Hello,

Our laboratory customers sterile-filter buffers and culture media, half a litre at a time. We need a single-use vacuum filtration unit for them: a funnel on top, a 0.22 µm filter that binds little protein, and below it a bottle in which the filtrate is then stored. We expect to sell 500,000 a year.

Funnel and bottle must each hold 500 mL, with the level visible and marked at least every 100 mL. At 50 kPa of vacuum, 500 mL of buffer should pass within three minutes, with no more than 5 mL left under the filter. Some pumps pull a full vacuum, and the unit must bear that. It works at 4 to 40 °C, is sterilised by irradiation in its pack, and never sees an autoclave or solvents.

With a full funnel it must stand on a 10° slope without tipping or spilling. With the bottle held, the funnel's rim must take a 20 N sideways push. For a small gloved hand, the bottle must be no more than 100 mm across at the grip. Leave room for a 60 x 35 mm label. The assembled unit must fit a 140 x 140 x 230 mm box cell and weigh at most 250 g empty, closure included.

The bottle's neck must be GL45 (45 x 4 thread), and a closure comes with it. Vacuum hose has a 6 to 10 mm bore and must pull off before anything else does.

The unit must also slide into our vacuum stand and come out with one hand, at 15 N or less. The stand has two level arms, 52 mm over their outer faces, with a 37.5 mm wide channel between them, its floor slotted 30 mm wide. Two notches, 10 mm apart, lie in each outer face, 8.7 mm above the channel's floor. Its socket takes a nozzle 7.6 mm at the tip, tapering 1.7° a side, 12 mm long, with its axis 2.8 mm below that floor.

The maker moulds laboratory plastics. Their blow moulds have no base plug, and their injection moulds run cold runners.

Regards

The designer's answer:

**What the brief turns into**

- Full vacuum puts 0.1 MPa on the bottle from outside. This governs the bottle.
- 20 N at the rim bends the joint between funnel and collar. The rim is 67.5 mm above that joint, so the moment is 20 x 67.5 = 1,350 N·mm.
- The user tightens and loosens the head by hand. I take 1 N·m.
- At 500,000 a year every piece must come from a mould or a die, and assembly must be straight pushes, welds and one screw.

**1. A wide, shallow funnel**

The membrane is a bought polyethersulfone disc, 100 mm across and 0.15 mm thick. Its pores are 0.22 µm, and this polymer binds little protein. With 3 mm of its edge sealed, 94 mm stays open: π x 4.7² = 69 cm². Three minutes for 500 mL then asks for 2.4 mL/min per cm².

The alternative is a slim funnel that uses the full 230 mm of height. It would hold 79 mm of liquid in a 90 mm bore and leave about 55 cm² open. It needs a quarter more flow per cm² and carries its liquid about 12 mm higher, so it loses.

The wide cup has a mean bore of about 110 mm and reaches 500 mL at 53 mm. The rim is at 64.5 mm. On a 10° slope the liquid climbs 57 x tan 10° = 10 mm, which the remaining 11.5 mm takes.

**2. Funnel and collar apart, in two plastics**

Funnel and bottle must be clear and stiff, so they are medical polystyrene. The latch for the stand must bend, and polystyrene cracks at a few per cent of strain. One moulding for funnel, thread and latch therefore loses. A separate collar in HDPE carries thread, vacuum port and latch.

The two plastics don't weld to each other, so the funnel snaps in:

- A spigot with a 1.5° taper seals 0.25 mm tight in the softer collar, over 2.7 mm.
- Four hooks enter windows in four spring lips above the seal. The slots between the lips stop 1.5 mm above the sealing land, which stays whole.
- Four pointed keys carry the torque, 1,000 / (4 x 12.7) = 20 N each. They enter their slots before seal or hooks touch, so the funnel lines itself up.

Vacuum helps. At 50 kPa it pulls the funnel down with 0.05 x π x 11.1² = 19 N.

**3. Carrying the membrane without keeping the liquid**

Fifteen ring ribs, 1 mm wide at 2.9 mm pitch, and a cross over the outlet hold the membrane. It spans 2.4 mm at most. Eight radial drains lead to the spout. The floor falls from 0.5 to 1 mm below the membrane, so the grooves hold about 69 cm² x 0.072 cm x 0.66 = 3.3 mL.

Below the floor, each key runs on as a radial rib, with a 5 mm radius where they meet. The side load bends it most there.

**4. Keeping filtrate out of the pump**

The spout ends 17.5 mm below the port's axis and 11 mm inside the bottle's neck. Air rises round the spout and leaves sideways. A bought porous polypropylene plug, 5 x 8 mm, sits in the port and catches droplets going out and dust coming in.

**5. A bottle in two pieces**

Blown in one piece without a plug, the bottom would be nearly flat. A flat 2 mm disc clamped at its edge sees 0.75 x 0.1 x (53 / 2)² = 53 MPa, against about 40 MPa for polystyrene. So the body is blown with a lost bottom, cut off 7.5 mm above the bench. A moulded base, 2.7 mm thick and domed to 10.5 mm, is welded on. Vacuum presses this weld shut.

The body is 110 mm wide for stability. Two hollows bring the grip down to 87 mm. The 500 mL mark is at 69 mm, and the conical shoulder above holds about 65 mL more.

**6. The gasket stops the screw**

A 1.5 mm foam ring in the collar meets the bottle's rim and is squeezed by 0.5 mm. The collar's skirt is then still 1.5 mm above the neck ring. Only 1 mm of foam is left, so the skirt can't touch first. The storage cap uses the same thread and gasket.

**7. One port for stand and hose**

The stand fixes the port's taper. The hose gets a separate HDPE connector on the same taper, with barbs of 7.6, 9.6 and 11.6 mm for the three usual bores. Four spring fingers snap into a groove on the port. The connector ends 61.7 mm from the axis, inside the lid's 62 mm.

**8. The latch**

A 37 mm wide flange slides in the stand's channel. Each side has a tab on a curved web, 1.6 mm thick, with a ramped tooth for the notches. Pinching the tabs' feet by 3 mm turns them 9° and draws each tooth out by 2.5 mm, past the arm's outer face. The web strains by about 0.8 x 0.157 / 5 = 2.5%, which HDPE bears.

**Making it**

- Bottle: blow moulded in two halves that part through the grip hollows, which run along the pull. Body to neck is 110 / 42 = 2.6, low enough for an even wall.
- Bottle base, funnel, lid: injection moulded and gated at the edge, away from the standing ring and the sterile side. The funnel's tool has two slides for the hooks.
- Collar: injection moulded on an unscrewing core, with front and back slides for tabs, windows and port, and two jaws for the port's groove.
- Storage cap: injection moulded on an unscrewing core.
- Hose connector: injection moulded over one core pin. Its barbs are 0.2 mm high, so they strip from the cavity and no seam crosses the hose seat.
- Gaskets: die cut from closed-cell polyethylene foam.
- Bought: membrane and filter plug.

**Putting it together**

1. Weld base to bottle on a hot plate, which also levels the trimmed edge.
2. Heat-seal the membrane to the funnel's ledge.
3. Press gasket and filter plug into the collar.
4. Press the funnel into the collar until the hooks snap.
5. Screw this head onto the bottle to 1 N·m and test for leaks.
6. Lay on the lid and push on the connector.
7. Press the second gasket into the storage cap and wrap it.
8. Pack and irradiate.

**Check against the brief**

- 500 mL each, marked: met; every 50 mL on the funnel, every 100 mL on the bottle.
- Three minutes at 50 kPa: to be tested with the chosen membrane.
- 5 mL left under the filter: met, 3.3 mL in the grooves and at most π x 0.34² x 3.65 = 1.3 mL in the spout, together 4.6 mL.
- Full vacuum: to be tested. I estimate 12 MPa of tension in base and weld, against 40. Buckling of the body at the grip hollows must still be worked out.
- 4 to 40 °C, irradiation: to be tested on irradiated units.
- 10° slope: met. The liquid's centre is 166 mm up and the standing ring's radius 51 mm, so it tips at 17°, less about 1.5° for the liquid's shift.
- 20 N at the rim: to be tested. I estimate 33 MPa in the floor ribs against 40, a thin margin. If they crack, they must become deeper than 2.5 mm.
- Grip: met, 87 mm of 100. Label: met, 74 x 44 mm panel for 60 x 35.
- Box cell: met, 124 x 124 x 206 mm in 140 x 140 x 230. Mass: met, 210 g of 250 with the cap.
- GL45: met for the thread. The bore is 38.2 mm, so another maker's cap must seal on the rim; one that plugs a narrower bore will leak.
- Hose comes off first: to be tested. I expect 70 N for an 8 mm hose and 115 N for the snap; the 10 mm hose may grip harder.
- Stand: sizes met, with a 37 mm flange in 37.5, teeth 8.7 mm above the channel's floor and the port's axis 2.8 mm below. Release force to be tested; I expect about 10 N. Push-in force missed: I expect 8 N at the notches but 20 N at the end, against 15. The collar needs a stop that ends the push sooner, with the port pressed in less but still tight.

Two more points remain. Nothing stops a tab until its foot meets the skirt at 22°, and a web pinched that far takes a set, so its tooth may no longer hold. This stays open: the collar needs a stop for each tab just past 9°, which isn't in the model yet. The bottle also has a welded seam, which every unit's leak test must cover.

design.py (build123d, millimetres) builds the pieces and their assembly, and ends with product, the parts list, where each made piece names the folder of its shop programs. Its other words: bodies: what moves as one, the first standing still; joins: how the copies of a body hold; joints: a tree, each at 0 in the pose drawn; holds_by: the pair that keeps a setting, or hand, or load; loose: taken away before the rest moves; stops: copies that meet at the end of a range; order: each copy with the way it comes from, and how far; show: about six seconds of the product at work; comes_out: pulls right out; beside: lies by the product; limbs: a latch, tab or flap that bends as part of its piece; carries: the load of its use; yearly: how many are made in a year; spec: the ratings, loads, sizes and flows of such a product.

FILE: design.py
"""Vacuum filtration unit, 500 mL, with a 0.22 um PES membrane."""
from math import radians, tan

from build123d import *


# Thread of neck, collar and cap: GL45, 45 x 4, right hand, one start, round form 1.36 deep
thread_d, thread_pitch = 45, 4
thread_lead, thread_l, thread_flank, thread_turns = 2, 10, 0.8, 2

# Bottle: the blow mould has no base plug, so the pushed-up base is moulded by itself and welded on
bottle_h, bottle_wall = 111.5, 2
base_r, seam_z = 55, 7.5
waist_r, waist_z = 54.5, 35
shoulder_r, shoulder_z, shoulder_blend = 52, 72, 8
neck_r, neck_z, neck_blend = 21.1, 85.5, 3  # at the thread's root: a cap runs on past the thread, and the whole wall stands under it
ring_r, ring_z, ring_h = 24, 88.5, 1.5
grip_x, grip_z, grip_r, grip_blend = 43.5, 45, 19, 5
label_w, label_h, label_z, label_corner, label_depth = 74, 44, 36, 3, 0.3
bottle_ticks, bottle_tick_depth = (19.5, 31, 43.5, 56.5, 69), 0.2  # 100 to 500 mL
tick_l, tick_w = 10, 0.6
thread_top, thread_end = bottle_h - thread_lead, bottle_h - thread_lead - thread_l

# Bottle base: a standing ring, a cone, a ring step and a dome
base_wall, heel_r, foot_r, base_blend = 2.7, 3.5, 50, 3
base_step, dome_h = ((31.5, 7), (35.5, 5)), 10.5  # underside, (r, z)
lip_w, lip_h, lip_play = 1.2, 1.5, 0.2

# Storage cap: packed with the unit, and laid aside until the head comes off
cap_r, cap_wall, cap_x = 25, 2, 180
cap_ribs, cap_rib_d = 24, 2

# Gasket
gasket_d, gasket_bore, gasket_t, gasket_squeeze = 45.8, 33, 1.5, 0.5

# Collar; heights from its lower edge
collar_wall, slide_draft = 1.5, 0.6
skirt_r, skirt_top_r, skirt_h, deck_rise = 24.7, 24.1, 22.3, 0.6
mouth_r, mouth_lead, ceiling = 22.9, 0.7, 21
socket_r, collar_h = 12, 43.5
seal_r, seal_z, seal_l, seal_taper = 11.1, 30.5, 3.5, 1.5
slot_h, slot_mouth = 8, 4
window_x, window_w, window_z, window_h, window_play = 7, 5, 41.2, 3, 0.2
flange_w, flange_z, flange_t, rail_w, rail_h = 37, 30.5, 1.9, 1.7, 1.2
pad_w, pad_z, pad_sill, pad_rib, pad_rib_z, pad_corner = 26, 19, 22.2, 1.6, 27, 2
web_x, web_z, web_r, web_t = 21.5, 22.2, 8, 1.6
tab_w, tab_t = 21, 2.3
tab_lean, tab_corner = 12, 3
tab_top, tab_knee, tab_foot = (29, 40.5), (30.5, 26), (35, 3)  # outer face, (x, z)
tab_panel, tab_lip = 0.4, 3.5
tab_hinge_x, tab_swing = 24.8, 9
tooth_x, tooth_z, tooth_l, tooth_w = 24.9, 38, 6, 2
port_z, port_boss, port_l = 26.5, 9, 12
port_d, port_taper, port_throat = 7.6, 1.7, 4
catch, catch_at, catch_w = 0.25, 9, 2.5  # groove round the port, from its tip
collar_z = bottle_h + gasket_t - gasket_squeeze - ceiling
thread_start = thread_top - collar_z - thread_turns * thread_pitch
port_y, port_height = skirt_r + port_l, collar_z + port_z

# Vacuum filter
plug_d, plug_l, plug_y, plug_press = 5, 8, 15, 0.2
plug_ribs, plug_rib_w, plug_rib_h = 4, 0.8, 0.2
plug_seat_r = (plug_d - plug_press) / 2

# Funnel; heights from the membrane's seat
funnel_wall, funnel_h, rim_r, floor_edge = 1.5, 64.5, 60, 1.2
belly = ((51.5, -2), (55.5, 16), (57.5, 36), (59, 58))  # outer face, (r, z)
funnel_ticks = (6, 12, 17.5, 23, 28, 33, 38, 43, 48, 53)  # 50 to 500 mL
funnel_tick_angle, funnel_tick_depth, funnel_tick_run = 70, 0.1, 3
membrane_d = 100
membrane_t, open_r, ledge_r = 0.15, 47, 50.25
groove_outer, groove_inner, hub_wall = 0.5, 1, 2
ribs, first_rib_r, rib_w, rib_pitch, drains, drain_w = 15, 3.5, 1, 2.9, 8, 1.5
rib_draft, cross_t, cross_h = 5, 0.8, 2.5
spigot_bore_r, spigot_press, spigot_play, hook, hook_ramp = 9.8, 0.25, 0.1, 0.4, 2
keys, key_t, key_h, key_point, key_play = 4, 1.4, 7, 1.5, 0.25
floor_rib_h, floor_rib_end, floor_rib_blend = 2.5, 0.8, 5
spout_r, spout_bore_r, spout_l, spout_taper = 4.7, 3.25, 37.5, 0.3
hub = groove_inner + hub_wall
hub_r, seat_z = socket_r + collar_wall + 0.5, collar_h + hub
snap_z = window_z - window_play - seat_z
funnel_z = collar_z + seat_z

# Lid; heights from the underside of its plate
lid_r, lid_wall, lid_skirt, lid_taper = 62, 1.2, 5, 0.2
stack_r, stack_w, stack_h = 60.5, 1, 1.8
dimple_d, dimple_h, lens_d, lens_h = 6, 0.4, 22, 0.4
lugs, lug_w, lug_l, vent, lid_play = 4, 2, 2.5, 0.5, 0.25
lid_z = funnel_z + funnel_h + vent

# Hose connector for hose of 6 to 10 bore
barbs, barb_h, barb_neck, step_l = (11.6, 9.6, 7.6), 0.2, 3, 8  # crests about 1.2 x the hose's bore
nozzle_tip, nozzle_bore = 5.8, 3.4
cuff_d, cuff_h = 12.4, 12
seat_l, seat_band, seat_press, seat_play = 11, 3, 0.1, 0.03
fingers, finger_l, finger_bite, slit_w = 4, 6.5, 0.2, 1
connector_y, connector_l = port_y - seat_l, cuff_h + len(barbs) * step_l

STANDING = (Align.CENTER, Align.CENTER, Align.MIN)
UPWARD = (Align.CENTER, Align.MIN)


def slope(degrees):
    return tan(radians(degrees))


def corners(sketch, *points):
    """The sketch's vertices at these points."""
    return [sketch.vertices().sort_by_distance((*point, 0))[0] for point in points]


def engraving(wall, depth, marks):
    """Marks, drawn as seen from the front, sunk into a round wall."""
    with BuildPart() as cutter:
        with BuildSketch(Plane.XZ):
            trace(wall, line_width=2 * depth)
        revolve(axis=Axis.Z)
        extrude(Plane.XZ * marks, amount=lid_r, mode=Mode.INTERSECT)
    return cutter.part


def scale_ticks(heights):
    with BuildSketch() as ticks:
        with Locations([(0, z) for z in heights]):
            Rectangle(tick_l, tick_w)
    return ticks.sketch


def bottle_side():
    return Edge.make_spline([Vector(base_r, 0), Vector(waist_r, waist_z), Vector(shoulder_r, shoulder_z)])


def bottle_body(inset=0):
    """The blown shape, solid, with its two grip hollows and the bottom that is cut off; inset by the wall, the room inside."""
    top = bottle_h + inset
    with BuildPart() as body:
        with BuildSketch(Plane.XZ) as half:
            with BuildLine():
                Polyline((base_r, 0), (-inset, 0), (-inset, top), (neck_r, top), (neck_r, neck_z), (shoulder_r, shoulder_z))
                add(bottle_side())
            make_face()
            fillet(corners(half, (base_r, 0)), seam_z - 1)
            fillet(corners(half, (shoulder_r, shoulder_z)), shoulder_blend)
            fillet(corners(half, (neck_r, neck_z)), neck_blend)
            if inset:
                offset(amount=-inset)
        revolve(axis=Axis.Z)
        with Locations([(side * (grip_x + grip_r), 0, grip_z) for side in (1, -1)]):
            Cylinder(grip_r + inset, 2 * base_r, rotation=(90, 0, 0), mode=Mode.SUBTRACT)
        fillet(body.edges().filter_by(GeomType.BSPLINE), grip_blend - inset)
    return body.part


def bottle_form():
    """The bottle's outside, solid: body, neck ring, thread, scale in front, label panel behind."""
    with BuildSketch() as label:
        with Locations((0, label_z)):
            RectangleRounded(label_w, label_h, label_corner)
    scale_cut = engraving(bottle_side(), bottle_tick_depth, scale_ticks(bottle_ticks))
    label_cut = engraving(bottle_side(), label_depth, label.sketch).rotate(Axis.Z, 180)
    with BuildPart() as form:
        add(bottle_body())
        with Locations((0, 0, ring_z)):
            Cylinder(ring_r, ring_h, align=STANDING)
        fillet(form.edges().filter_by(GeomType.CIRCLE).filter_by(lambda edge: abs(edge.radius - ring_r) < 0.01), ring_h / 3)
        # the thread runs out at both ends: a plain band leads in and keeps the rim whole
        with BuildSketch(Plane.XZ):
            Polygon((neck_r, thread_end - thread_flank), (thread_d / 2, thread_end), (thread_d / 2, thread_top),
                    (neck_r, thread_top + thread_flank), align=None)
        revolve(axis=Axis.Z)
        add([scale_cut, label_cut], mode=Mode.SUBTRACT)
    return form.part


def make_bottle():
    with BuildPart() as bottle:
        add(bottle_form())
        add(bottle_body(bottle_wall), mode=Mode.SUBTRACT)
        split(bisect_by=Plane.XY.offset(seam_z))
    return bottle.part


def dome(edge, top):
    """An arc from its crown on the axis out to the edge, (r, z)."""
    r, rise = edge[0], top - edge[1]
    return RadiusArc((0, top), edge, (r ** 2 / rise + rise) / 2)


def make_bottle_base():
    lip_r, lip_z = base_r - bottle_wall - lip_play, seam_z + lip_h
    under = [*base_step, (foot_r, 0)]
    over = [(r + base_wall / 4, z + base_wall) for r, z in base_step]
    with BuildPart() as base:
        with BuildSketch(Plane.XZ) as half:
            with BuildLine():
                dome(under[0], dome_h)
                # the lip centres the body on the shoulder that is welded
                Polyline(*under, (base_r - 0.1, 0), (base_r, seam_z), (lip_r, seam_z), (lip_r - 0.4, lip_z),
                         (lip_r - lip_w, lip_z), (lip_r - lip_w - 0.2, base_wall), *reversed(over))
                dome(over[0], dome_h + base_wall)
                Line((0, dome_h), (0, dome_h + base_wall))
            make_face()
            fillet(corners(half, *under, *over), base_blend)
            fillet(corners(half, (lip_r - lip_w - 0.2, base_wall)), base_wall / 2)
            fillet(corners(half, (base_r - 0.1, 0)), heel_r)
        revolve(axis=Axis.Z)
    return base.part


def threaded_mouth():
    """Half section of the inside of collar and cap: lead-in, plain guide, GL45 thread, gasket seat."""
    return [(0, 0), (mouth_r + mouth_lead, 0), (mouth_r, mouth_lead), (mouth_r - 0.2, thread_start - 0.5), (thread_d / 2, thread_start),
            (thread_d / 2, ceiling), (0, ceiling)]


def make_storage_cap():
    top = (cap_r - 0.3, ceiling + cap_wall)
    with BuildPart() as cap:
        with BuildSketch(Plane.XZ) as half:
            Polygon((0, 0), (cap_r, 0), top, (0, top[1]), align=None)
            fillet(corners(half, top), cap_wall / 2)
            Polygon(*threaded_mouth(), align=None, mode=Mode.SUBTRACT)
        revolve(axis=Axis.Z)
        with PolarLocations(cap_r - 0.2, cap_ribs):
            Cone(cap_rib_d / 2, cap_rib_d / 2 - 0.3, ceiling, align=STANDING)
    return cap.part


def seal_radius(z):
    """The collar's sealing taper at this height."""
    return seal_r + (z - seal_z) * slope(seal_taper)


def collar_room():
    """The collar's inside: GL45 thread, gasket seat, the funnel's sealing taper and the wider socket above it."""
    seal_top = seal_z + seal_l
    with BuildPart() as room:
        with BuildSketch(Plane.XZ):
            Polygon(*threaded_mouth(), align=None)
            Polygon((0, ceiling), (socket_r + 0.3, ceiling), (socket_r, seal_z - 1), (seal_r, seal_z), (seal_radius(seal_top), seal_top),
                    (socket_r - 0.1, collar_h - slot_h - 0.3), (socket_r, collar_h - 1.2), (socket_r + 0.5, collar_h), (0, collar_h), align=None)
        revolve(axis=Axis.Z)
    return room.part


def port_radius(length):
    """The port's taper at this length from its tip."""
    return port_d / 2 + length * slope(port_taper)


def port_bore():
    """The port's inside: lead-in, ribbed filter seat and throat."""
    with BuildPart() as bore:
        with Locations(Plane((0, port_y, port_z), z_dir=(0, -1, 0))):
            Cone(plug_d / 2 + 0.1, plug_seat_r, port_y - plug_y - plug_l, align=STANDING)
            Cylinder(plug_seat_r, port_y - plug_y, align=STANDING)
            Cylinder(port_throat / 2, port_y - seal_r, align=STANDING)
        # the ribs bite into the filter's inner half; its outer half seals on the plain bore
        with Locations(Plane((0, plug_y, port_z), z_dir=(0, 1, 0))), PolarLocations(plug_seat_r + plug_rib_w / 2 - plug_rib_h, plug_ribs, 45):
            Cone(plug_rib_w / 2, plug_rib_w / 2 - plug_rib_h / 2, plug_l / 2, align=STANDING, mode=Mode.SUBTRACT)
    return bore.part


def latch_tab():
    """The right tab on its curved web, with the tooth that catches in the stand's notches."""
    (top_x, top_z), (knee_x, knee_z), (foot_x, foot_z) = tab_top, tab_knee, tab_foot
    lip_x, lip_z = foot_x - tab_lip * (foot_x - knee_x) / (knee_z - foot_z), foot_z + tab_lip
    with BuildPart() as tab:
        with BuildSketch(Plane.XZ):
            with Locations((web_x, web_z + web_r)):
                Circle(web_r + web_t)
                Circle(web_r, mode=Mode.SUBTRACT)
            with Locations((web_x, 0)):
                Rectangle(knee_x - tab_t / 2 - web_x, knee_z + tab_t, align=Align.MIN, mode=Mode.INTERSECT)
            # the plate, with a sunk finger panel between lip and knee
            Polygon((foot_x, foot_z - 1), (lip_x, lip_z), (lip_x - tab_panel, lip_z + tab_panel), (knee_x - tab_panel, knee_z - tab_panel),
                    tab_knee, (top_x, top_z + 1), (top_x - tab_t, top_z + 1), (knee_x - tab_t, knee_z), (foot_x - tab_t, foot_z - 1), align=None)
        extrude(amount=tab_w, both=True, taper=slide_draft)
        # seen from the side it leans, foot forward; its ends are drafted from the parting
        with BuildSketch(Plane.YZ) as side:
            up, down = (top_z - web_z) * slope(tab_lean), (foot_z - web_z) * slope(tab_lean)
            half, fall = tab_w / 2, tab_w * slope(slide_draft)
            ends = [(down - half, foot_z + fall), (down + half, foot_z + fall), (up + half, top_z - fall), (up - half, top_z - fall)]
            Polygon(ends[0], (0, foot_z), ends[1], ends[2], (0, top_z), ends[3], align=None)
            fillet(corners(side, *ends), tab_corner)
        extrude(amount=2 * foot_x, mode=Mode.INTERSECT)
        # the tooth is ramped toward the stand and square toward the user
        with BuildSketch(Plane.XY.offset(tooth_z)):
            root = top_x - tab_t / 2
            Polygon((root, 0), (root, tooth_l), (tooth_x, 1), (tooth_x, 0), align=None)
        extrude(amount=tooth_w / 2, both=True)
    return tab.part


def neck_slots():
    """Slots with flared mouths take the funnel's keys, and split the neck above the seal into four lips."""
    half, root = (key_t + key_play) / 2, collar_h - slot_h
    with BuildPart() as slots:
        with BuildSketch(Plane.YZ) as notch:
            Polygon((0, root), (half - 0.05, root), (half + 0.05, collar_h - key_point), (slot_mouth / 2, collar_h), (0, collar_h), align=None)
            fillet(corners(notch, (half - 0.05, root)), 0.6)
            mirror(about=Plane.YZ)
        extrude(amount=hub_r + 1, both=True)
        add(slots.part.rotate(Axis.Z, 360 / keys))
    return slots.part


def make_collar():
    tab, neck = latch_tab(), socket_r + collar_wall
    with BuildPart() as collar:
        # docking flange, with a rail under each edge
        with BuildSketch(Plane.XZ):
            with Locations((0, flange_z - rail_h)):
                Rectangle(flange_w, rail_h + flange_t, align=UPWARD)
                Rectangle(flange_w - 2 * rail_w, rail_h, align=UPWARD, mode=Mode.SUBTRACT)
        extrude(amount=skirt_r + 1, both=True, taper=slide_draft)
        # ribbed push pad in front
        with BuildSketch(Plane.XZ) as pad:
            with Locations((0, pad_z)):
                Rectangle(pad_w, flange_z + flange_t / 2 - pad_z, align=UPWARD)
            fillet(pad.vertices().group_by(Axis.Y)[0], pad_corner)
            with Locations((0, pad_sill)):
                Rectangle(pad_w - 2 * pad_rib, flange_z, align=UPWARD, mode=Mode.SUBTRACT)
            with Locations((0, pad_rib_z)):
                Rectangle(pad_w - pad_rib, pad_rib)
        extrude(amount=skirt_r + 1, taper=slide_draft)
        # boss of the vacuum port behind
        with BuildSketch(Plane.XZ):
            with Locations((0, port_z)):
                Rectangle(port_boss, port_boss + collar_wall)
        extrude(amount=skirt_r + 1, dir=(0, 1, 0), taper=slide_draft)
        Cylinder(skirt_r, collar_h, align=STANDING, mode=Mode.INTERSECT)
        # skirt, deck and neck
        with BuildSketch(Plane.XZ) as half:
            root = (neck + 0.3, skirt_h + deck_rise)
            Polygon((0, 0), (skirt_r, 0), (skirt_top_r, skirt_h), root, (neck, collar_h), (0, collar_h), align=None)
            fillet(corners(half, root), collar_wall / 3)
        revolve(axis=Axis.Z)
        add([tab, tab.mirror(Plane.YZ)])
        # port: a taper, with a groove into which the connector snaps
        with BuildSketch(Plane.XY.offset(port_z)):
            groove_r, groove_end = port_radius(catch_at) - catch, catch_at + catch_w
            side = [(0, 0), (port_d / 2 - 0.4, 0), (port_radius(0.6), 0.6), (port_radius(catch_at), catch_at), (groove_r, catch_at + catch),
                    (groove_r + 0.02, groove_end - 1), (port_radius(groove_end), groove_end), (port_radius(port_l + 1), port_l + 1), (0, port_l + 1)]
            Polygon(*[(r, port_y - length) for r, length in reversed(side)], align=None)
        revolve(axis=Axis((0, 0, port_z), (0, 1, 0)))
        add([port_bore(), collar_room(), neck_slots()], mode=Mode.SUBTRACT)
        # a window in each lip takes one of the funnel's hooks
        with BuildSketch(Plane.XZ), Locations([(side * window_x, window_z - window_h / 2) for side in (1, -1)]):
            RectangleRounded(window_w, window_h, 0.4)
        extrude(amount=neck, both=True, taper=-slide_draft, mode=Mode.SUBTRACT)
    return collar.part


def funnel_side():
    return Edge.make_spline([Vector(*point) for point in belly])


def funnel_scale():
    """Ticks as steps in the outer wall that run out downward, so that the cavity draws off them."""
    with BuildPart() as cutter:
        with BuildSketch(Plane.XZ):
            for z in funnel_ticks:
                r = funnel_side().intersect(Axis((0, z, 0), (1, 0, 0)))[0].X - funnel_tick_depth
                Polygon((r, z), (r - funnel_tick_run * slope(slide_draft), z - funnel_tick_run), (lid_r, z - funnel_tick_run), (lid_r, z), align=None)
        revolve(axis=Axis.Z)
        Box(lid_r, tick_l, funnel_h, align=(Align.MIN, Align.CENTER, Align.MIN), mode=Mode.INTERSECT)
    return cutter.part.rotate(Axis.Z, funnel_tick_angle)


def funnel_key():
    """A pointed key that finds its slot before seal and snap grip, and runs on as a rib under the floor."""
    tip_z, root_r = -hub - key_h, spigot_bore_r + 1
    knee = (hub_r, -hub - floor_rib_h)
    with BuildPart() as key:
        with BuildSketch(Plane.XZ) as side:
            Polygon((root_r, tip_z), (hub_r - 0.5, tip_z), knee, (ledge_r, belly[0][1] - floor_rib_end),
                    (ledge_r + 0.3, -funnel_wall), (root_r, -funnel_wall), align=None)
            # the rib sweeps into the key, where a side load on the cup bends it most
            fillet(corners(side, knee), floor_rib_blend)
        extrude(amount=key_t, both=True)
        with BuildSketch(Plane.YZ):
            Polygon((0, tip_z), (0.25, tip_z), (key_t / 2 - 0.05, tip_z + key_point), (key_t / 2 + 0.1, 0), (0, 0), align=None)
            mirror(about=Plane.YZ)
        extrude(amount=rim_r, mode=Mode.INTERSECT)
    return key.part


def snap_hooks():
    """Four ramped hooks on the spigot, one for each of the collar's windows."""
    root_r, crest_r = socket_r - 3 * spigot_play, socket_r + hook
    with BuildPart() as hooks:
        with BuildSketch(Plane.XZ):
            Polygon((root_r, snap_z - 0.3 - hook_ramp), (crest_r, snap_z - 0.3), (crest_r, snap_z), (root_r, snap_z), align=None)
        revolve(axis=Axis.Z)
        with Locations((window_x, 0, snap_z), (-window_x, 0, snap_z)):
            Box(window_w - 4 * window_play, 2 * hub_r, 2 * window_h, mode=Mode.INTERSECT)
    return hooks.part


def membrane_ribs():
    """Ring ribs that radial drains cut through."""
    with BuildPart() as bed:
        with BuildSketch(Plane.XZ):
            with Locations([(first_rib_r + rib_w / 2 + k * rib_pitch, -funnel_wall / 2) for k in range(ribs)]):
                Trapezoid(rib_w + 2 * funnel_wall * slope(rib_draft), funnel_wall, 90 - rib_draft)
        revolve(axis=Axis.Z)
        with BuildSketch(), PolarLocations(open_r / 2, drains):
            Rectangle(open_r, drain_w)
        extrude(amount=-funnel_wall, taper=rib_draft, mode=Mode.SUBTRACT)
    return bed.part


def make_funnel():
    step_r, step_z = belly[-1]
    tip_z, land_z, guide_z = seal_z - seat_z, collar_h - slot_h - seat_z, collar_h - slot_h + 1 - seat_z
    tip_r, land_r = (seal_radius(z + seat_z) + spigot_press / 2 for z in (tip_z + 0.8, land_z))
    guide_r = socket_r - spigot_play
    with BuildPart() as funnel:
        with BuildSketch(Plane.XZ) as half:
            # cup: stepped rim, bellied wall, membrane ledge, and a floor that falls to the middle
            with BuildLine():
                add(funnel_side())
                inner = Spline((ledge_r, 0), *[(r - funnel_wall, z) for r, z in belly[1:-1]], (step_r - funnel_wall, step_z + funnel_wall))
                Polyline(belly[-1], (rim_r - 0.1, step_z), (rim_r, funnel_h), (rim_r - funnel_wall, funnel_h),
                         (rim_r - funnel_wall - 0.1, step_z + funnel_wall), inner @ 1)
                Polyline(inner @ 0, (open_r, 0), (open_r - 0.1, -groove_outer), (socket_r, -groove_inner), (spout_bore_r, -groove_inner),
                         (spout_bore_r, -hub), (hub_r, -hub), belly[0])
            make_face()
            # spout, which ends well below the vacuum port
            Polygon((spout_bore_r + spout_taper, -spout_l), (spout_r, -spout_l), (spout_r + spout_taper, -hub), (spout_bore_r, -hub), align=None)
            # spigot: lead-in, a sealing taper that passes the collar's lips untouched, and a guide
            Polygon((spigot_bore_r + 0.2, tip_z), (tip_r - 0.4, tip_z), (tip_r, tip_z + 0.8), (land_r, land_z), (guide_r - 0.1, guide_z),
                    (guide_r, -hub), (spigot_bore_r, -hub), align=None)
            fillet(corners(half, belly[0]), floor_edge)
            fillet(corners(half, (spout_r + spout_taper, -hub), (spigot_bore_r, -hub)), funnel_wall / 3)
            fillet(corners(half, (ledge_r, 0)), 0.25)
        revolve(axis=Axis.Z)
        add([membrane_ribs(), snap_hooks()])
        # a cross over the outlet carries the membrane's middle
        with BuildSketch(), PolarLocations(0, 2, 180 / drains, 180):
            Rectangle(2 * first_rib_r + rib_w, cross_t)
        extrude(amount=-cross_h)
        with PolarLocations(0, keys):
            add(funnel_key())
        add(funnel_scale(), mode=Mode.SUBTRACT)
    return funnel.part


def make_lid():
    inner_r, top = lid_r - lid_wall, lid_wall + stack_h
    with BuildPart() as lug:
        with BuildSketch(Plane.XZ):
            Polygon((rim_r - lug_l, lid_wall / 2), (rim_r - lug_l, -vent), (rim_r + lid_play, -vent), (rim_r + lid_play + 0.1, 1.5 - lid_skirt),
                    (inner_r + lid_taper, 0.5 - lid_skirt), (inner_r + lid_taper, lid_wall / 2), align=None)
        extrude(amount=lug_w / 2, both=True)
    with BuildPart() as lid:
        with BuildSketch(Plane.XZ) as half:
            # plate and skirt, with a dimple in the middle and a shallow lens under it
            Polygon((0, -lens_h), (dimple_d / 2, -lens_h), (lens_d / 2, 0), (inner_r - lid_taper, 0), (inner_r, -lid_skirt),
                    (lid_r, -lid_skirt), (lid_r - lid_taper, lid_wall), (dimple_d / 2, lid_wall),
                    (dimple_d / 2 - dimple_h, lid_wall - dimple_h), (0, lid_wall - dimple_h), align=None)
            # stacking ring
            with Locations((stack_r - stack_w / 2, lid_wall)):
                Trapezoid(stack_w, stack_h, 87, align=UPWARD)
            fillet(corners(half, (lid_r - lid_taper, lid_wall)), 0.8)
            fillet(corners(half, (inner_r - lid_taper, 0), (stack_r, top), (stack_r - stack_w, top)), 0.3)
        revolve(axis=Axis.Z)
        # lugs centre the lid and keep it off the rim, so that air gets in
        with PolarLocations(0, lugs):
            add(lug.part)
    return lid.part


def make_hose_connector():
    hook_z, band_z = seat_l - catch_at - catch, seat_l - seat_band
    relief_r, guide_r = (port_radius(length) + seat_play for length in (catch_at, seat_band + 0.3))
    hook_r = port_radius(catch_at) - finger_bite
    band_r, floor_r = (port_radius(seat_l - z) - seat_press / 2 for z in (band_z, cuff_h))
    steps = []
    for k, crest in enumerate(barbs):
        z, neck = cuff_h + 1 + k * step_l, crest / 2 - barb_h
        steps += [(neck + 0.05, z), (neck, z + barb_neck), (crest / 2, z + barb_neck + barb_h)]
    with BuildPart() as connector:
        with BuildSketch(Plane.XZ):
            # inside: lead-in, hook, guide, sealing band, bore
            socket = [(hook_r + 0.5, 0), (hook_r, hook_z - 0.3), (hook_r, hook_z), (relief_r, hook_z + catch), (guide_r, band_z - 0.3),
                      (band_r, band_z), (floor_r, cuff_h), (nozzle_bore / 2, connector_l)]
            Polygon(*reversed(socket), (cuff_d / 2, 0), (cuff_d / 2 - 0.15, cuff_h), *steps, (nozzle_tip / 2, connector_l), align=None)
        revolve(axis=Axis.Z)
        # slits make spring fingers of the cuff's mouth
        with BuildSketch(), PolarLocations(cuff_d / 2 - 1, fingers, 45):
            Rectangle(4, slit_w)
        extrude(amount=finger_l, taper=slide_draft, mode=Mode.SUBTRACT)
    return connector.part


def make_gasket():
    with BuildPart() as gasket:
        with BuildSketch():
            Circle(gasket_d / 2)
            Circle(gasket_bore / 2, mode=Mode.SUBTRACT)
        extrude(amount=gasket_t)
    return gasket.part


def make_membrane():
    with BuildPart() as membrane:
        Cylinder(membrane_d / 2, membrane_t, align=STANDING)
    return membrane.part


def make_vacuum_filter():
    with BuildPart() as plug:
        Cylinder(plug_d / 2, plug_l, align=STANDING)
    return plug.part


if __name__ == "__main__":
    assembly = Compound(children=[
        Location((0, 0, 0)) * make_bottle(),  # Bottle-1
        Location((0, 0, 0)) * make_bottle_base(),  # Bottle base-1
        Location((0, 0, collar_z)) * make_collar(),  # Collar-1
        Location((0, 0, collar_z + ceiling - gasket_t)) * make_gasket(),  # Gasket-1
        Location((0, plug_y, port_height), (-90, 0, 0)) * make_vacuum_filter(),  # Vacuum filter-1
        Location((0, 0, funnel_z)) * make_funnel(),  # Funnel-1
        Location((0, 0, funnel_z)) * make_membrane(),  # Membrane-1
        Location((0, 0, lid_z)) * make_lid(),  # Lid-1
        Location((0, connector_y, port_height), (-90, 0, 0)) * make_hose_connector(),  # Hose connector-1
        Location((cap_x, 0, 0)) * make_storage_cap(),  # Storage cap-1
        Location((cap_x, 0, ceiling - gasket_t)) * make_gasket(),  # Gasket-2
    ])

# the neck's groove runs through both flanks, and so is open at either end
neck_thread = {"male": True, "d": thread_d, "pitch": thread_pitch, "from": [0, 0, thread_top + thread_flank], "to": [0, 0, thread_end - thread_flank]}
collar_thread = {"male": False, "d": thread_d, "pitch": thread_pitch, "from": [0, 0, thread_start], "to": [0, 0, thread_start + thread_turns * thread_pitch]}
unscrewed, lid_lift, connector_pull = 360 * thread_turns, 30, 20
seal_angle = 360 * gasket_squeeze / thread_pitch
nozzle_end = [0, connector_y + connector_l, port_height]

product = {
    "name": "Vacuum filtration unit, 500 mL, 0.22 um PES",
    "yearly": 500000,
    "pieces": {
        "Bottle": {"folder": "bottle", "material": "PS medical", "finish": "clear", "threads": [neck_thread]},
        "Bottle base": {"folder": "bottle_base", "material": "PS medical", "finish": "clear"},
        "Storage cap": {"folder": "storage_cap", "material": "HDPE", "finish": "#ffc80f plastic", "threads": [collar_thread]},
        "Collar": {"folder": "collar", "material": "HDPE", "finish": "#ffc80f plastic", "threads": [collar_thread]},
        "Gasket": {"folder": "gasket", "material": "foam", "finish": "white plastic"},  # closed-cell polyethylene foam
        "Funnel": {"folder": "funnel", "material": "PS medical", "finish": "clear"},
        "Lid": {"folder": "lid", "material": "PS medical", "finish": "clear"},
        "Hose connector": {"folder": "hose_connector", "material": "HDPE", "finish": "white plastic"},
        "Membrane": {"bought": "PES filter membrane disc 100 x 0.15, pores 0.22 um", "material": "PES", "finish": "white plastic", "grams": 0.4},
        "Vacuum filter": {"bought": "porous PP filter plug 5 x 8, pores 80 um", "material": "PP", "finish": "white plastic", "grams": 0.1},
    },
    "bodies": {
        "bottle": ["Bottle-1", "Bottle base-1"],
        "head": ["Collar-1", "Gasket-1", "Vacuum filter-1", "Funnel-1", "Membrane-1"],
        "lid": ["Lid-1"],
        "connector": ["Hose connector-1"],
    },
    "beside": ["Storage cap-1", "Gasket-2"],
    "joins": [
        ["Bottle-1", "Bottle base-1", "weld"],  # on a hot plate, which also levels the trimmed edge
        ["Membrane-1", "Funnel-1", "weld"],  # a heat seal: the ledge melts into the membrane's pores
        ["Funnel-1", "Collar-1", "snap"],  # also keyed, and pressed on the land that seals
        ["Gasket-1", "Collar-1", "press"],
        ["Gasket-2", "Storage cap-1", "press"],
        ["Vacuum filter-1", "Collar-1", "press"],
    ],
    "joints": [
        {"name": "unscrew", "type": "screw", "on": "bottle", "moves": "head", "at": [0, 0, bottle_h], "axis": [0, 0, 1],
         "pitch": thread_pitch, "range": [0, unscrewed], "comes_out": True, "holds_by": ["Gasket-1", "Bottle-1"]},
        # lid and connector can also be turned about their axes, which does nothing
        {"name": "lid", "type": "slide", "on": "head", "moves": "lid", "at": [0, 0, lid_z], "axis": [0, 0, 1],
         "range": [0, lid_lift], "loose": True},
        {"name": "connector", "type": "slide", "on": "head", "moves": "connector", "at": [0, connector_y, port_height], "axis": [0, 1, 0],
         "range": [0, connector_pull], "comes_out": True, "holds_by": ["Hose connector-1", "Collar-1"]},
    ],
    "stops": [
        {"joint": "unscrew", "at": 0, "between": ["Gasket-1", "Bottle-1"]},
        {"joint": "lid", "at": 0, "between": ["Lid-1", "Funnel-1"]},
    ],
    # the range is the stroke that frees the teeth; pinched harder, a tab's foot lands on the skirt at 22 degrees
    "limbs": [
        {"name": "right tab", "of": "Collar-1", "box": [[tab_hinge_x, -tab_w, 0], [base_r, tab_w, collar_h]],
         "at": [tab_hinge_x, 0, collar_z + web_z], "axis": [0, 1, 0], "range": [0, tab_swing]},
        {"name": "left tab", "of": "Collar-1", "box": [[-base_r, -tab_w, 0], [-tab_hinge_x, tab_w, collar_h]],
         "at": [-tab_hinge_x, 0, collar_z + web_z], "axis": [0, -1, 0], "range": [0, tab_swing]},
    ],
    "carries": [{"on": ["Funnel-1"], "newtons": 5}],  # 500 mL of liquid
    "order": [
        {"put": ["Bottle base-1"]},
        {"put": ["Bottle-1"], "from": [0, 0, 1], "travel": 15},
        {"group": "head", "steps": [
            {"put": ["Collar-1"]},
            {"put": ["Gasket-1"], "from": [0, 0, -1], "travel": 25},
            {"put": ["Vacuum filter-1"], "from": [0, 1, 0], "travel": 25},
            {"group": "cup", "steps": [{"put": ["Funnel-1"]}, {"put": ["Membrane-1"], "from": [0, 0, 1], "travel": 70}]},
            {"put": ["@cup"], "from": [0, 0, 1], "travel": 45},
        ]},
        {"put": ["@head"], "from": [0, 0, 1], "travel": 30},
        {"put": ["Lid-1"], "from": [0, 0, 1], "travel": 15},
        {"put": ["Hose connector-1"], "from": [0, 1, 0], "travel": 15},
        {"group": "cap", "steps": [{"put": ["Storage cap-1"]}, {"put": ["Gasket-2"], "from": [0, 0, -1], "travel": 25}]},
        {"put": ["@cap"], "from": [0, 0, 1], "travel": 30},
    ],
    "spec": {
        "size": [124, 124, 206], "grams": 210,
        "mates": [["Bottle-1", "GL45 neck"], ["Collar-1", "GL45 cap"], ["Storage cap-1", "GL45 cap"]],
        "wetted": ["Funnel-1", "Membrane-1", "Bottle-1", "Bottle base-1"], "meets": ["water"], "range_c": [4, 40], "bar": -0.5,
        "loads": [{"in": "Bottle-1", "bar": -1}, {"joint": "unscrew", "newton_metres": 1}],
        "flows": [
            {"of": "water", "bar": -0.5, "in": [0, 0, funnel_z + funnel_h / 2], "out": [0, 0, shoulder_z], "bore": 5},
            {"of": "air", "bar": -0.5, "in": [0, 0, neck_z], "out": [0, connector_y + connector_l - 1, port_height], "bore": 3},
        ],
        "acts": [
            # the head comes screwed on, and is mostly only tightened
            {"act": "screw cap close", "joint": "unscrew", "from": unscrewed, "to": 0, "grip": "Collar-1", "hold": "Bottle-1",
             "at": [0, -skirt_r, collar_z + skirt_h / 2], "by": [["Gasket-1", "Bottle-1"]],
             "curve": [[unscrewed, 20], [seal_angle, 30], [seal_angle / 2, 400], [0, 1000]], "source": "usual values"},
            {"act": "connector on", "joint": "connector", "from": connector_pull, "to": 0, "grip": "Hose connector-1", "hold": "Collar-1",
             "at": [0, connector_y + step_l / 2, port_height], "by": [["Hose connector-1", "Collar-1"]],
             "curve": [[connector_pull, 0], [7.5, 0], [1.7, 10], [0.3, 55], [0, 50]], "source": "worked"},
            {"act": "hose on barb", "mate": "vacuum hose, 8 mm bore", "grip": "Hose connector-1", "hold": "Collar-1", "at": nozzle_end,
             "by": ["hose stretched over the middle barb"], "curve": [[0, 0], [6, 1], [12, 35], [16, 45]], "source": "usual values"},
            {"act": "dock on stand", "mate": "vacuum stand", "grip": "Collar-1", "at": [0, -skirt_r, collar_z + pad_rib_z],
             "by": ["teeth riding over the stand's two notches"],
             "curve": [[0, 1], [5, 8], [6, 1], [15, 8], [16, 1], [17, 20]], "source": "usual values"},
            {"act": "lid off", "joint": "lid", "from": 0, "to": lid_lift, "grip": "Lid-1", "hold": "Bottle-1",
             "at": [lid_r, 0, lid_z - lid_skirt / 2], "by": ["weight"], "curve": [[0, 0.18], [lid_lift, 0.18]], "source": "worked"},
            {"act": "lid on", "joint": "lid", "from": lid_lift, "to": 0, "grip": "Lid-1", "hold": "Bottle-1",
             "at": [lid_r, 0, lid_z - lid_skirt / 2], "by": ["weight"], "curve": [[lid_lift, -0.18], [0, -0.18]], "source": "worked"},
            {"act": "hose off", "mate": "vacuum hose, 8 mm bore", "grip": "Hose connector-1", "hold": "Collar-1", "at": nozzle_end,
             "by": ["hose gripping the middle barb"], "curve": [[0, 0], [1, 70], [4, 45], [10, 1], [16, 0]], "source": "usual values"},
            {"act": "tab pinch", "joint": "right tab", "from": 0, "to": tab_swing, "grip": "Collar-1", "hold": "Bottle-1",
             "at": [tab_foot[0] - 1, 0, collar_z + tab_foot[1] + tab_lip], "by": ["right tab"],
             "curve": [[0, 0], [tab_swing, 10]], "source": "worked"},
            {"act": "screw cap open", "joint": "unscrew", "from": 0, "to": unscrewed, "grip": "Funnel-1", "hold": "Bottle-1",
             "at": [belly[2][0], 0, funnel_z + belly[2][1]], "by": [["Gasket-1", "Bottle-1"]],
             "curve": [[0, 500], [seal_angle / 2, 200], [seal_angle, 30], [unscrewed, 20]], "source": "usual values"},
            {"act": "storage cap on", "mate": "GL45 cap", "grip": "Storage cap-1", "hold": "Bottle-1", "at": [cap_x + cap_r, 0, ceiling / 2],
             "by": ["the cap's gasket on the bottle's rim"], "curve": [[0, 20], [unscrewed - seal_angle, 30], [unscrewed, 1000]], "source": "usual values"},
            # the full, capped bottle without the head
            {"act": "lift", "mate": "bench", "grip": "Bottle-1", "at": [grip_x, 0, grip_z], "by": ["weight", "500 mL of filtrate"],
             "curve": [[0, 6], [100, 6]], "source": "worked"},
        ],
    },
    "show": [
        {"move": {"lid": lid_lift, "connector": connector_pull}, "seconds": 0.8},
        {"move": {"lid": 0, "connector": 0}, "seconds": 0.8},
        {"move": {"right tab": tab_swing, "left tab": tab_swing}, "seconds": 0.5},
        {"move": {"right tab": 0, "left tab": 0}, "seconds": 0.5},
        {"move": {"unscrew": unscrewed}, "seconds": 2},
        {"move": {"unscrew": 0}, "seconds": 2},
    ],
}
